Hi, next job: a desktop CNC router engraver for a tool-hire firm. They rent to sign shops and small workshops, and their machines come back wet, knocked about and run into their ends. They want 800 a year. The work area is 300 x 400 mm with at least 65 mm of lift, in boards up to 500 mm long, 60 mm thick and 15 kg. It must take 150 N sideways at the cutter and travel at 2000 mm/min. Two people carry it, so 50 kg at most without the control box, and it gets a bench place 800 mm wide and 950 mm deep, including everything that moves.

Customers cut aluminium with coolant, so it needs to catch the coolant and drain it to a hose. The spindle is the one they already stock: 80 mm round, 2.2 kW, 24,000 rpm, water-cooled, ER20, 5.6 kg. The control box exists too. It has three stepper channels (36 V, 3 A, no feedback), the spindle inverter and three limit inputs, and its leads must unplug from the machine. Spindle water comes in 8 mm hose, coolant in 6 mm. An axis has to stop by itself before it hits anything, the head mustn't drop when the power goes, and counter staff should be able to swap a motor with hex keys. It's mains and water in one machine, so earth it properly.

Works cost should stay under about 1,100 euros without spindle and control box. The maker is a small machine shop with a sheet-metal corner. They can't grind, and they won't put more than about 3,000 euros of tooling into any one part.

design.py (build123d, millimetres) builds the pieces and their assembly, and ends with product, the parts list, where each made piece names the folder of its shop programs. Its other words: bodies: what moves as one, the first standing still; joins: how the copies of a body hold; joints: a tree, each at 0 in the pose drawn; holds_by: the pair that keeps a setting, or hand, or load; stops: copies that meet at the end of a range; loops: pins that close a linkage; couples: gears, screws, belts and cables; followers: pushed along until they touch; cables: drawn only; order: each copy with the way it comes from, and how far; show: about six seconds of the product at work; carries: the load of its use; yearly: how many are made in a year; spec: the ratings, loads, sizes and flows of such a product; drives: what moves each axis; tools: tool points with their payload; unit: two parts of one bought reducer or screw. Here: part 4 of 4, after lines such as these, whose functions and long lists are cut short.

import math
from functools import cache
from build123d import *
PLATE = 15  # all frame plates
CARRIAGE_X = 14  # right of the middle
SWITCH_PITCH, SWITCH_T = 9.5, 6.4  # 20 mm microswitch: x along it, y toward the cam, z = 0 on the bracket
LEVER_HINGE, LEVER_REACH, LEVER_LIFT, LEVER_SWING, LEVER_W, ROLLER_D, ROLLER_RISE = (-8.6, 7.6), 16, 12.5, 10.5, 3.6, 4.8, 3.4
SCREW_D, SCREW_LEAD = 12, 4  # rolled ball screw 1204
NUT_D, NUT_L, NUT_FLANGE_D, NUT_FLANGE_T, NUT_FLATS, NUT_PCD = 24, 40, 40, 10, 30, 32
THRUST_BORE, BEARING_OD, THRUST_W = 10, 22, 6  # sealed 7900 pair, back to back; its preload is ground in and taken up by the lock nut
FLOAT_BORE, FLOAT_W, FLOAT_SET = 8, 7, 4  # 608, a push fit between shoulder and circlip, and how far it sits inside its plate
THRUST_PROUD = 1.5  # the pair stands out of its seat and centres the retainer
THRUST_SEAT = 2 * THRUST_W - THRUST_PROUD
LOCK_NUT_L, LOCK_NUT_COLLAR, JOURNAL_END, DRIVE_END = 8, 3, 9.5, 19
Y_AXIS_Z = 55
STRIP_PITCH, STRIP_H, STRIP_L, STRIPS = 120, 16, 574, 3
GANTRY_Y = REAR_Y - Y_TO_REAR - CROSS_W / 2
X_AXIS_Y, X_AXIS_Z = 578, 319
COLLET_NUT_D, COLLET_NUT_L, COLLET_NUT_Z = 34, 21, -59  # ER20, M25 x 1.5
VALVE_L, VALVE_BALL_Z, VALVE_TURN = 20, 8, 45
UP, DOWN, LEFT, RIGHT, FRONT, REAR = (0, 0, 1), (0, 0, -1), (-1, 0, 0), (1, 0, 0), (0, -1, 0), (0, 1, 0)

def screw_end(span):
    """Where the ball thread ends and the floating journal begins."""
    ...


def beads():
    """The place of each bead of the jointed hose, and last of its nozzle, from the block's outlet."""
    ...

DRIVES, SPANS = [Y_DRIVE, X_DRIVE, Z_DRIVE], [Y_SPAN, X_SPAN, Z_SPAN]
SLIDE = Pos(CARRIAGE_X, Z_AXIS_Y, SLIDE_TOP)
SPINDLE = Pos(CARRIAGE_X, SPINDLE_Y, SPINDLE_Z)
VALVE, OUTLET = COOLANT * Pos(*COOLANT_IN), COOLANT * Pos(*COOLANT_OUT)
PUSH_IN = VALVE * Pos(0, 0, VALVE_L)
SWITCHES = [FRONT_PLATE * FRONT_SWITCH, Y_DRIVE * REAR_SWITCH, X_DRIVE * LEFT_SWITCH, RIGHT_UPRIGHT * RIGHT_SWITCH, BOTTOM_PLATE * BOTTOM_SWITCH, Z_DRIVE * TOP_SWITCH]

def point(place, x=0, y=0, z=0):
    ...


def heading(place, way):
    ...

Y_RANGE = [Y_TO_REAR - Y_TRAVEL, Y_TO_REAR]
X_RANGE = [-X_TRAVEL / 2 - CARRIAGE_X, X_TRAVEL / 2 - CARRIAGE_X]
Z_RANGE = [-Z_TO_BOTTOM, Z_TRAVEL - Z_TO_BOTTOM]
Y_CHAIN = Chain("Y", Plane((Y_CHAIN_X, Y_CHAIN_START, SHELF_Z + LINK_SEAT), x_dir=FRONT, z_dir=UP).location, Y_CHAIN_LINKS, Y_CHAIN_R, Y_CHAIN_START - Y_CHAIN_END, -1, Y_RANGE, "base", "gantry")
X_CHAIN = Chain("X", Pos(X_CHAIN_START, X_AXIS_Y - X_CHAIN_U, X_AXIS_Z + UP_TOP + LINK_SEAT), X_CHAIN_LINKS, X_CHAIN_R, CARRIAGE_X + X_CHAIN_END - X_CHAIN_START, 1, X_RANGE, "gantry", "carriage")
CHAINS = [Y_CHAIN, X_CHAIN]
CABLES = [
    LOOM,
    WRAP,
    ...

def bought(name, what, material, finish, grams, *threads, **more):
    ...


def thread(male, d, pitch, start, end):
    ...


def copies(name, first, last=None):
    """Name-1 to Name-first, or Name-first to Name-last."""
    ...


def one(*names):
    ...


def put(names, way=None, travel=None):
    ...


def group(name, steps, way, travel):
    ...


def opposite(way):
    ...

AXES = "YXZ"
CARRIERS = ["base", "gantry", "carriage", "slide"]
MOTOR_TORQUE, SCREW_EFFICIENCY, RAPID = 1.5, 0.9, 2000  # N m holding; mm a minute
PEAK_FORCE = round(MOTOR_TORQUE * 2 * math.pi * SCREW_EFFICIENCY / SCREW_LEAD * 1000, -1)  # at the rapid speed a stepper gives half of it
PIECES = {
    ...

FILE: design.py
    **bought("Lead clip", "nylon P-clip 3 mm, 10 wide, M4, black", "PA6", "black plastic", 0.5, flexible=True),
    **bought("Tie mount", "flat nylon tie anchor 17 x 10, screwed on with M4, for ties 4.8 wide, black", "PA6", "black plastic", 0.3),
    **bought("Loom tie", "nylon tie 4.8 wide, drawn round a 20 mm bundle and cut off", "PA6", "white plastic", 0.5, flexible=True),
    **bought("Motor plug", "four-pole wire-to-wire connector, keyed and latched, 9 A", "PA6", "white plastic", 3),
    # The plate reads: Before this motor comes off: control box off and unplugged, bed clear, cutter out, head wound down to its lower stop by the knob
    **bought("Warning plate", "engraved aluminium plate 64 x 17 x 1, two holes 3.4, text for the Z motor", "aluminium", "#f5c518 anodised aluminium", 2.9),
}
for axis, span in zip(AXES, SPANS):
    unit = f"ball screw and nut 12 x 4, thread {span + FLOAT_SET + PLATE - THRUST_SEAT:g} long, 8.8 kN"
    PIECES |= bought(f"{axis} ball screw", unit, "bearing steel", "bright steel", round(0.8 * span + 35), thread(True, SCREW_D, SCREW_LEAD, -THRUST_SEAT, screw_end(span)), thread(True, THRUST_BORE, 1, THRUST_PROUD - 1.5, JOURNAL_END))
    PIECES |= bought(f"{axis} ball nut", unit, "bearing steel", "grey steel", 137, thread(False, SCREW_D, SCREW_LEAD, NUT_FLANGE_T - NUT_L, NUT_FLANGE_T))
for chain in CHAINS:
    for part, grams in (("link", 8), ("fixed end", 10), ("moving end", 10)):
        PIECES |= bought(f"{chain.axis} chain {part}", f"drag chain 18 x 25, pitch 30, R47, {len(chain.links)} links with both ends", "PA6-GF30", "black plastic", grams)


def drive_parts(k):
    """What stands still of the k-th drive, and its two limit switches."""
    return [*[f"{name}-{k}" for name in ("Bearing retainer", "Motor spacer", "Motor caps", "Motor stator", "End bearing outer ring")],
            *[copy for name in ("Thrust bearing outer ring", "Switch bracket", "Limit switch") for copy in copies(name, 2 * k - 1, 2 * k)],
            *[copy for name in ("Retainer screw", "Motor screw", "Switch bracket screw", "Switch screw") for copy in copies(name, 4 * k - 3, 4 * k)]]


def nut_parts(k):
    """What the k-th drive moves."""
    return [f"{AXES[k - 1]} ball nut-1", *copies("Ball nut screw", 4 * k - 3, 4 * k)]


def chain_parts(chain):
    return [f"{chain.axis} chain fixed end-1", *copies(f"{chain.axis} chain link", len(chain.links)), f"{chain.axis} chain moving end-1"]


SPINDLE_FIXED = one("Spindle shell", "Spindle nose", "Spindle jacket", "Spindle stator", "Spindle bearings", "Spindle cap")
BODIES = {
    "base": one("Rear plate", "Front plate"),
    "gantry": [*drive_parts(2), *nut_parts(1), *one("Nut housing", "Cross plate", "Left upright", "Right upright", "Beam", "Front cover", "Y chain bracket", "Y chain moving end", "X chain fixed end", "Motor plug", "Tie mount", "Tie mount screw", "Loom tie"),
               *copies("Y bearing block", 2), *copies("Block screw", 8), *copies("Housing screw", 4), *copies("Upright dowel", 2), *copies("Upright diamond pin", 2), *copies("Upright screw", 12), *copies("X shaft", 2), *copies("X shaft screw", 4),
               *copies("Lead clip", 2), *copies("Lead clip screw", 2), *copies("Cover screw", 4), *copies("Y bracket screw", 2), *copies("Chain screw", 2), *copies("Chain bolt", 3, 4), *copies("Chain nut", 3, 4)],
    "carriage": [*drive_parts(3), *nut_parts(2), *one("Carriage block", "Top plate", "Bottom plate", "X chain bracket", "X chain moving end"), "Motor plug-2", *copies("X bush", 4), *copies("X bush sleeve", 2), *copies("X circlip", 4),
                 *copies("Carriage dowel", 2), *copies("Carriage diamond pin", 2), *copies("Carriage screw", 6), *copies("Z shaft", 2), *copies("Z shaft screw", 2), *copies("X bracket screw", 2), "Warning plate-1", *copies("Warning plate screw", 2), *copies("Chain bolt", 5, 6), *copies("Chain nut", 5, 6)],
    "slide": [*nut_parts(3), *SPINDLE_FIXED, *one("Z slide", "Spindle clamp", "Spindle plug", "Coolant block", "Valve body", "Push-in fitting", "Push-in collar", "Hose adapter", "Hose beads", "Hose nozzle"),
              *copies("Z bush", 4), *copies("Z circlip", 4), *copies("Clamp washer", 4), *copies("Clamp spring washer", 4), *copies("Clamp screw", 4), *copies("Coolant block screw", 2)],
    "spindle rotor": one("Spindle rotor", "Collet", "Collet nut"),
    "valve lever": one("Valve lever"),
    **{f"switch lever {n}": [f"Switch lever-{n}"] for n in range(1, len(SWITCHES) + 1)},
}
JOINS = [
    *[[end, "Tray-1", "weld"] for end in copies("Tray end", 2)],  # TIG, along the floor and both walls; tested for leaks
    ["Drain-1", "Tray-1", "weld"],  # TIG, round the spigot, and brushed flush
    ["Earth stud-1", "Tray-1", "weld"],  # capacitor discharge
    *[[wall, "Socket box-1", "weld"] for wall in copies("Box wall", 2)],  # TIG, along all three edges
    *[[pin, "Cross plate-1", "press"] for pin in copies("Upright dowel", 2) + copies("Upright diamond pin", 2)],
    *[[pin, "Carriage block-1", "press"] for pin in copies("Carriage dowel", 2) + copies("Carriage diamond pin", 2)],
    ["Spindle clamp-1", "Spindle shell-1", "clamp"],
    ["Loom tie-1", "Tie mount-1", "tie"],
]
for k, axis in enumerate(AXES, 1):
    inner_rings = [*copies("Thrust bearing inner ring", 2 * k - 1, 2 * k), f"End bearing inner ring-{k}"]
    BODIES[f"{axis} screw"] = [f"{axis} ball screw-1", *inner_rings, *copies("Coupling screw", 2 * k - 1, 2 * k), *[f"{name}-{k}" for name in ("End circlip", "Lock nut", "Coupling", "Motor rotor", "Knob", "Knob screw")]]
    JOINS += [[f"Coupling-{k}", f"{axis} ball screw-1", "clamp"], [f"Coupling-{k}", f"Motor rotor-{k}", "clamp"]]
for chain in CHAINS:
    parts, bodies = chain_parts(chain), [chain.fixed, *chain.bodies, chain.moving]
    for name, body in zip(parts[1:], chain.bodies):
        BODIES.setdefault(body, []).append(name)
    JOINS += [[parts[n], parts[n + 1], "linked"] for n in range(len(parts) - 1) if bodies[n] == bodies[n + 1]]  # hinged like the rest, but never bent


def bush_steps(axis, way, *between):
    """Circlip, two bushes and circlip into both bores of a block."""
    return [put([f"{axis} circlip-2", f"{axis} circlip-4"], opposite(way), 10), put([f"{axis} bush-2", f"{axis} bush-4"], way, 120), *between,
            put([f"{axis} bush-1", f"{axis} bush-3"], way, 50), put([f"{axis} circlip-1", f"{axis} circlip-3"], way, 10)]


def pin_steps(name, *ways):
    """A dowel and a diamond pin into each of two faces; the press's nose turns the pin's lands square to the line between them."""
    return [put([f"{name} dowel-{n}", f"{name} diamond pin-{n}"], way, 15) for n, way in enumerate(ways, 1)]


def nut_steps(k, way):
    axis = AXES[k - 1]
    return [put(one(f"{axis} ball screw", f"{axis} ball nut"), way, SPANS[k - 1]), put(copies("Ball nut screw", 4 * k - 3, 4 * k), way, 25)]


def switch_steps(n):
    """The n-th switch on its end plate; the slots are set with a gauge, so that it opens at the overrun's distance."""
    inward, side = heading(SWITCHES[n - 1], LEFT), heading(SWITCHES[n - 1], UP)
    return [put(f"Switch bracket-{n}", inward, 15), put(copies("Switch bracket screw", 2 * n - 1, 2 * n), inward, 30), put([f"Limit switch-{n}", f"Switch lever-{n}"], side, 10), put(copies("Switch screw", 2 * n - 1, 2 * n), side, 15)]


def earth_steps(first, last, way, travel):
    return [put(copies(name, first, last), way, travel) for name in ("Earth washer", "Earth tag")]


def drive_steps(k, way, side):
    return [*[put([f"Thrust bearing inner ring-{n}", f"Thrust bearing outer ring-{n}"], way, 40) for n in (2 * k - 1, 2 * k)], put(f"Bearing retainer-{k}", way, 30), put(copies("Retainer screw", 4 * k - 3, 4 * k), way, 25), put(f"Lock nut-{k}", way, 30),
            put([f"End bearing inner ring-{k}", f"End bearing outer ring-{k}"], opposite(way), 12), put(f"End circlip-{k}", opposite(way), 8), put(f"Coupling-{k}", way, 15), put(f"Coupling screw-{2 * k - 1}", opposite(side), 20), put(f"Motor spacer-{k}", way, 45),
            put([f"Motor caps-{k}", f"Motor stator-{k}", f"Motor rotor-{k}"], way, 30), put(copies("Motor screw", 4 * k - 3, 4 * k), way, 80), put(f"Coupling screw-{2 * k}", opposite(side), 40),
            put(f"Knob-{k}", way, 20), put(f"Knob screw-{k}", side, 20)]


def foot_steps(first):
    return [*[put([f"Foot-{n}", f"Foot washer-{n}"], DOWN, 20) for n in (first, first + 1)], put(copies("Foot screw", first, first + 1), DOWN, 25)]


def bolt_steps(first):
    return [put(copies("Chain bolt", first, first + 1), UP, 30), put(copies("Chain nut", first, first + 1), DOWN, 8)]


def chain_steps(chain, way, at_fixed_end, at_moving_end):
    first, *rest = chain_parts(chain)
    return [put(first, way, 50), *at_fixed_end, *[{"put": [name], "in_place": "opened"} for name in rest], *at_moving_end]


ORDER = [
    put("Rear plate-1"), *switch_steps(2),
    *group("left side", [put("Side profile-1"), *foot_steps(1), put("Chain shelf-1", LEFT, 20), put(copies("Shelf screw", 3), LEFT, 15), put([*copies("Water union", 2), "Coolant union-1"], REAR, 25), put(copies("Union nut", 3), FRONT, 20)], LEFT, 60),
    *group("right side", [put("Side profile-2"), *foot_steps(3)], RIGHT, 60),
    put(copies("Frame screw", 6), REAR, 30),
    put(copies("Y shaft", 2), FRONT, 30), put(copies("Y shaft washer", 2), REAR, 10), put(copies("Y shaft rear screw", 2), REAR, 20),
    # The screws of blocks and nut housing face down, and stay within reach from below on the finished machine
    *group("cross plate", [put("Cross plate-1"), *pin_steps("Upright", LEFT, RIGHT), put(copies("Y bearing block", 2), DOWN, 20), put(copies("Block screw", 8), DOWN, 50),
                           put("Nut housing-1", DOWN, 20), put(copies("Housing screw", 4), DOWN, 55), *nut_steps(1, REAR)], FRONT, 560),
    *group("front plate", [put("Front plate-1"), *switch_steps(1)], FRONT, 45), put(copies("Frame screw", 7, 12), FRONT, 30), put(copies("Y shaft front screw", 2), FRONT, 30),
    put(copies("Board standoff", 4), REAR, 10), put("Limit board-1", REAR, 20), put(copies("Board screw", 4), REAR, 10), put("Box gasket-1", REAR, 20), *earth_steps(1, 4, REAR, 10), put(copies("Earth screw", 4), REAR, 15), put("Earth washer-7", REAR, 10), put("Earth connector-1", REAR, 15),
    *group("socket box", [put("Socket box-1"), put("Box wall-1", DOWN, 20), put("Box wall-2", UP, 20), put("Box earth screw-1", REAR, 15), *earth_steps(5, 5, FRONT, 75), put("Earth nut-1", FRONT, 75),
                          put([*copies("Motor socket", 3), "Limit socket-1", "Spindle socket-1"], FRONT, 90), put([*copies("Socket nut", 4), "Spindle socket nut-1"], REAR, 15),
                          put("Small gland-1", REAR, 15), put("Small gland nut-1", FRONT, 75), put("Large gland-1", LEFT, 15), put("Large gland nut-1", RIGHT, 15)], REAR, 40),
    put(copies("Box screw", 4), REAR, 75),
    *drive_steps(1, REAR, LEFT),
    put(copies("Tray seal", 12), UP, 10),
    *group("tray", [put("Tray-1"), put("Tray end-1", FRONT, 20), put("Tray end-2", REAR, 20), put("Drain-1", DOWN, 20), put("Earth stud-1", DOWN, 20), *earth_steps(6, 6, DOWN, 15), put("Earth nut-2", DOWN, 15)], UP, 60),
    *[put(strip, UP, 110) for strip in copies("Bed strip", STRIPS)], put(copies("Bed screw", 12), UP, 30),
    *group("left upright", [put("Left upright-1"), *switch_steps(3), put([*copies("Lead clip", 2), "Tie mount-1"], LEFT, 10), put([*copies("Lead clip screw", 2), "Tie mount screw-1"], LEFT, 15)], LEFT, 40),
    put(copies("Upright screw", 3), LEFT, 25), put("Beam-1", RIGHT, 20), put(copies("Upright screw", 4, 6), LEFT, 25), put(copies("X shaft", 2), RIGHT, 30), put(copies("X shaft screw", 2), LEFT, 25),
    *group("carriage", [put("Carriage block-1"), *bush_steps("X", LEFT, put(copies("X bush sleeve", 2), LEFT, 80)), *nut_steps(2, LEFT), *pin_steps("Carriage", UP, DOWN),
                        put("Bottom plate-1", DOWN, 20), put(copies("Carriage screw", 3, 6), DOWN, 25), *switch_steps(5), put(copies("Z shaft", 2), UP, 20), put(copies("Z shaft screw", 2), DOWN, 25)], RIGHT, 470),
    *group("right upright", [put("Right upright-1"), *switch_steps(4)], RIGHT, 40), put(copies("Upright screw", 7, 12), RIGHT, 25), put(copies("X shaft screw", 3, 4), RIGHT, 25),
    *drive_steps(2, LEFT, FRONT),
    put("Front cover-1", UP, 140), put(copies("Cover screw", 2), RIGHT, 15), put(copies("Cover screw", 3, 4), LEFT, 15),  # the top plate shuts it in; the X axis is greased through the gap above it
    *group("slide", [put("Z slide-1"), *bush_steps("Z", UP), *nut_steps(3, UP)], UP, 200),
    *group("top plate", [put("Top plate-1"), *switch_steps(6)], UP, 60), put(copies("Carriage screw", 2), UP, 25), put("X chain bracket-1", UP, 20), put(copies("X bracket screw", 2), UP, 35),
    *drive_steps(3, UP, RIGHT),
    put("Warning plate-1", UP, 15), put(copies("Warning plate screw", 2), UP, 20),
    *group("spindle", [put("Spindle clamp-1"), put([*SPINDLE_FIXED, "Spindle rotor-1"], UP, 150), put("Collet-1", DOWN, 30), put("Collet nut-1", DOWN, 25)], FRONT, 60),
    put(copies("Clamp washer", 4), FRONT, 10), put(copies("Clamp spring washer", 4), FRONT, 10), put(copies("Clamp screw", 4), FRONT, 105), put("Spindle plug-1", UP, 15),
    *group("coolant", [put("Coolant block-1"), put(one("Valve body", "Valve lever"), UP, 15), put(one("Push-in fitting", "Push-in collar"), UP, 15)], LEFT, 30),
    put(copies("Coolant block screw", 2), LEFT, 30), put(one("Hose adapter", "Hose beads", "Hose nozzle"), FRONT, 130),  # screwed in straight and bent by hand afterwards
    put("Y chain bracket-1", FRONT, 20), put(copies("Y bracket screw", 2), FRONT, 15),
    *chain_steps(Y_CHAIN, LEFT, bolt_steps(1), bolt_steps(3)), *chain_steps(X_CHAIN, REAR, [put(copies("Chain screw", 2), UP, 30)], bolt_steps(5)),
    put(copies("Motor plug", 2), FRONT, 20), put("Motor plug-3", REAR, 20), {"put": one("Loom tie"), "in_place": "tied"},
]

SPINDLE_TURNS, SHOW_STEP = 4, 4


def show(*moves):
    steps, last, clock = [], (0, 0, 0), 0
    for target, seconds in moves:
        count = max(math.ceil(max(abs(target[0] - last[0]), abs(target[1] - last[1])) / SHOW_STEP), 1)
        for n in range(1, count + 1):
            x, y, z = (a + (b - a) * n / count for a, b in zip(last, target))
            clock += seconds / count
            steps.append({"move": {"X": x, "Y": y, "Z": z, "spindle": -360 * SPINDLE_TURNS * clock, **X_CHAIN.pose(x), **Y_CHAIN.pose(y)}, "seconds": seconds / count, "steady": True})
        last = target
    return steps


product = {
    "name": "CNC desktop router with coolant tray",
    "yearly": 800,
    "pieces": PIECES,
    "bodies": BODIES,
    "joins": JOINS,
    "joints": [
        {"name": "Y", "type": "slide", "on": "base", "moves": "gantry", "at": [0, GANTRY_Y, Y_AXIS_Z], "axis": REAR, "range": Y_RANGE},
        {"name": "X", "type": "slide", "on": "gantry", "moves": "carriage", "at": [CARRIAGE_X, X_AXIS_Y, X_AXIS_Z], "axis": RIGHT, "range": X_RANGE},
        {"name": "Z", "type": "slide", "on": "carriage", "moves": "slide", "at": point(SLIDE), "axis": UP, "range": Z_RANGE},
        {"name": "spindle", "type": "hinge", "on": "slide", "moves": "spindle rotor", "at": point(SPINDLE), "axis": UP},
        *[{"name": f"{axis} screw", "type": "hinge", "on": body, "moves": f"{axis} screw", "at": point(drive), "axis": way} for axis, body, drive, way in zip(AXES, CARRIERS, DRIVES, (REAR, RIGHT, UP))],
        {"name": "coolant valve", "type": "hinge", "on": "slide", "moves": "valve lever", "at": point(VALVE, 0, 0, VALVE_BALL_Z), "axis": FRONT, "range": [-VALVE_TURN, 90 - VALVE_TURN], "holds_by": one("Valve lever", "Valve body")},  # its seats grip the ball
        *[{"name": f"switch lever {n}", "type": "hinge", "on": CARRIERS[(n - 1) // 2], "moves": f"switch lever {n}", "at": point(place, *LEVER_HINGE, SWITCH_T / 2), "axis": heading(place, DOWN), "range": [0, LEVER_SWING]} for n, place in enumerate(SWITCHES, 1)],
        *Y_CHAIN.joints(),
        *X_CHAIN.joints(),
    ],
    "loops": [chain.loop() for chain in CHAINS],
    "couples": [{"follows": f"{axis} screw", "drive": axis, "ratio": -360 / SCREW_LEAD, "between": one(f"{axis} ball screw", f"{axis} ball nut"), "unit": True} for axis in AXES],
    "stops": [{"joint": axis, "at": end, "between": one(mover, stop)} for axis, ends, mover, stops in (("Y", Y_RANGE, "Cross plate", ("Front plate", "Rear plate")), ("X", X_RANGE, "Carriage block", ("Left upright", "Right upright")),
                                                                                                     ("Z", Z_RANGE, "Z slide", ("Bottom plate", "Top plate"))) for end, stop in zip(ends, stops)],
    "followers": [{"joint": f"switch lever {n}", "between": [f"Switch lever-{n}", cam], "toward": -1} for n, cam in enumerate(one("Cross plate") * 2 + one("Carriage block") * 2 + one("Z slide") * 2, 1)],
    "drives": [
        *[{"joint": axis, "by": [f"Motor stator-{k}", f"Motor rotor-{k}"], "rated": PEAK_FORCE / 2, "peak": PEAK_FORCE, "speed": round(RAPID / 60), "brake": False} for k, axis in enumerate(AXES, 1)],
        {"joint": "spindle", "by": one("Spindle stator", "Spindle rotor"), "rated": 0.88, "peak": 1.3, "speed": 24000 * 6, "brake": False},  # peak: the inverter's 150% overload
    ],
    "tools": [{"on": "Collet nut-1", "at": point(SPINDLE, 0, 0, COLLET_NUT_Z), "payload_kg": 0.3}],  # the heaviest cutter
    "carries": [{"on": copies("Bed strip", STRIPS), "newtons": 150}],
    "cables": CABLES,
    "order": ORDER,
    "show": show(((0, 0, 40), 0.5), ((-40, -90, 40), 0.8), ((-40, -90, -15), 0.6), ((-40, -230, -15), 1.1), ((110, -230, -15), 1.2), ((110, -90, -15), 1.1), ((110, -90, 40), 0.5), ((0, 0, 0), 0.9)),
    "spec": {
        "grams": 38000,
        "flows": [{"of": "water", "bar": 2, "in": point(PUSH_IN, 0, 0, 1), "out": point(OUTLET * beads()[-1], 0, 0, 26), "open": {"coolant valve": -VALVE_TURN}, "shut": {"coolant valve": 90 - VALVE_TURN}, "bore": 4}],
        "loads": [{"on": "Collet nut-1", "newtons": 150, "way": way, "at": point(SPINDLE, 0, 0, COLLET_NUT_Z)} for way in (RIGHT, REAR)],
    },
}
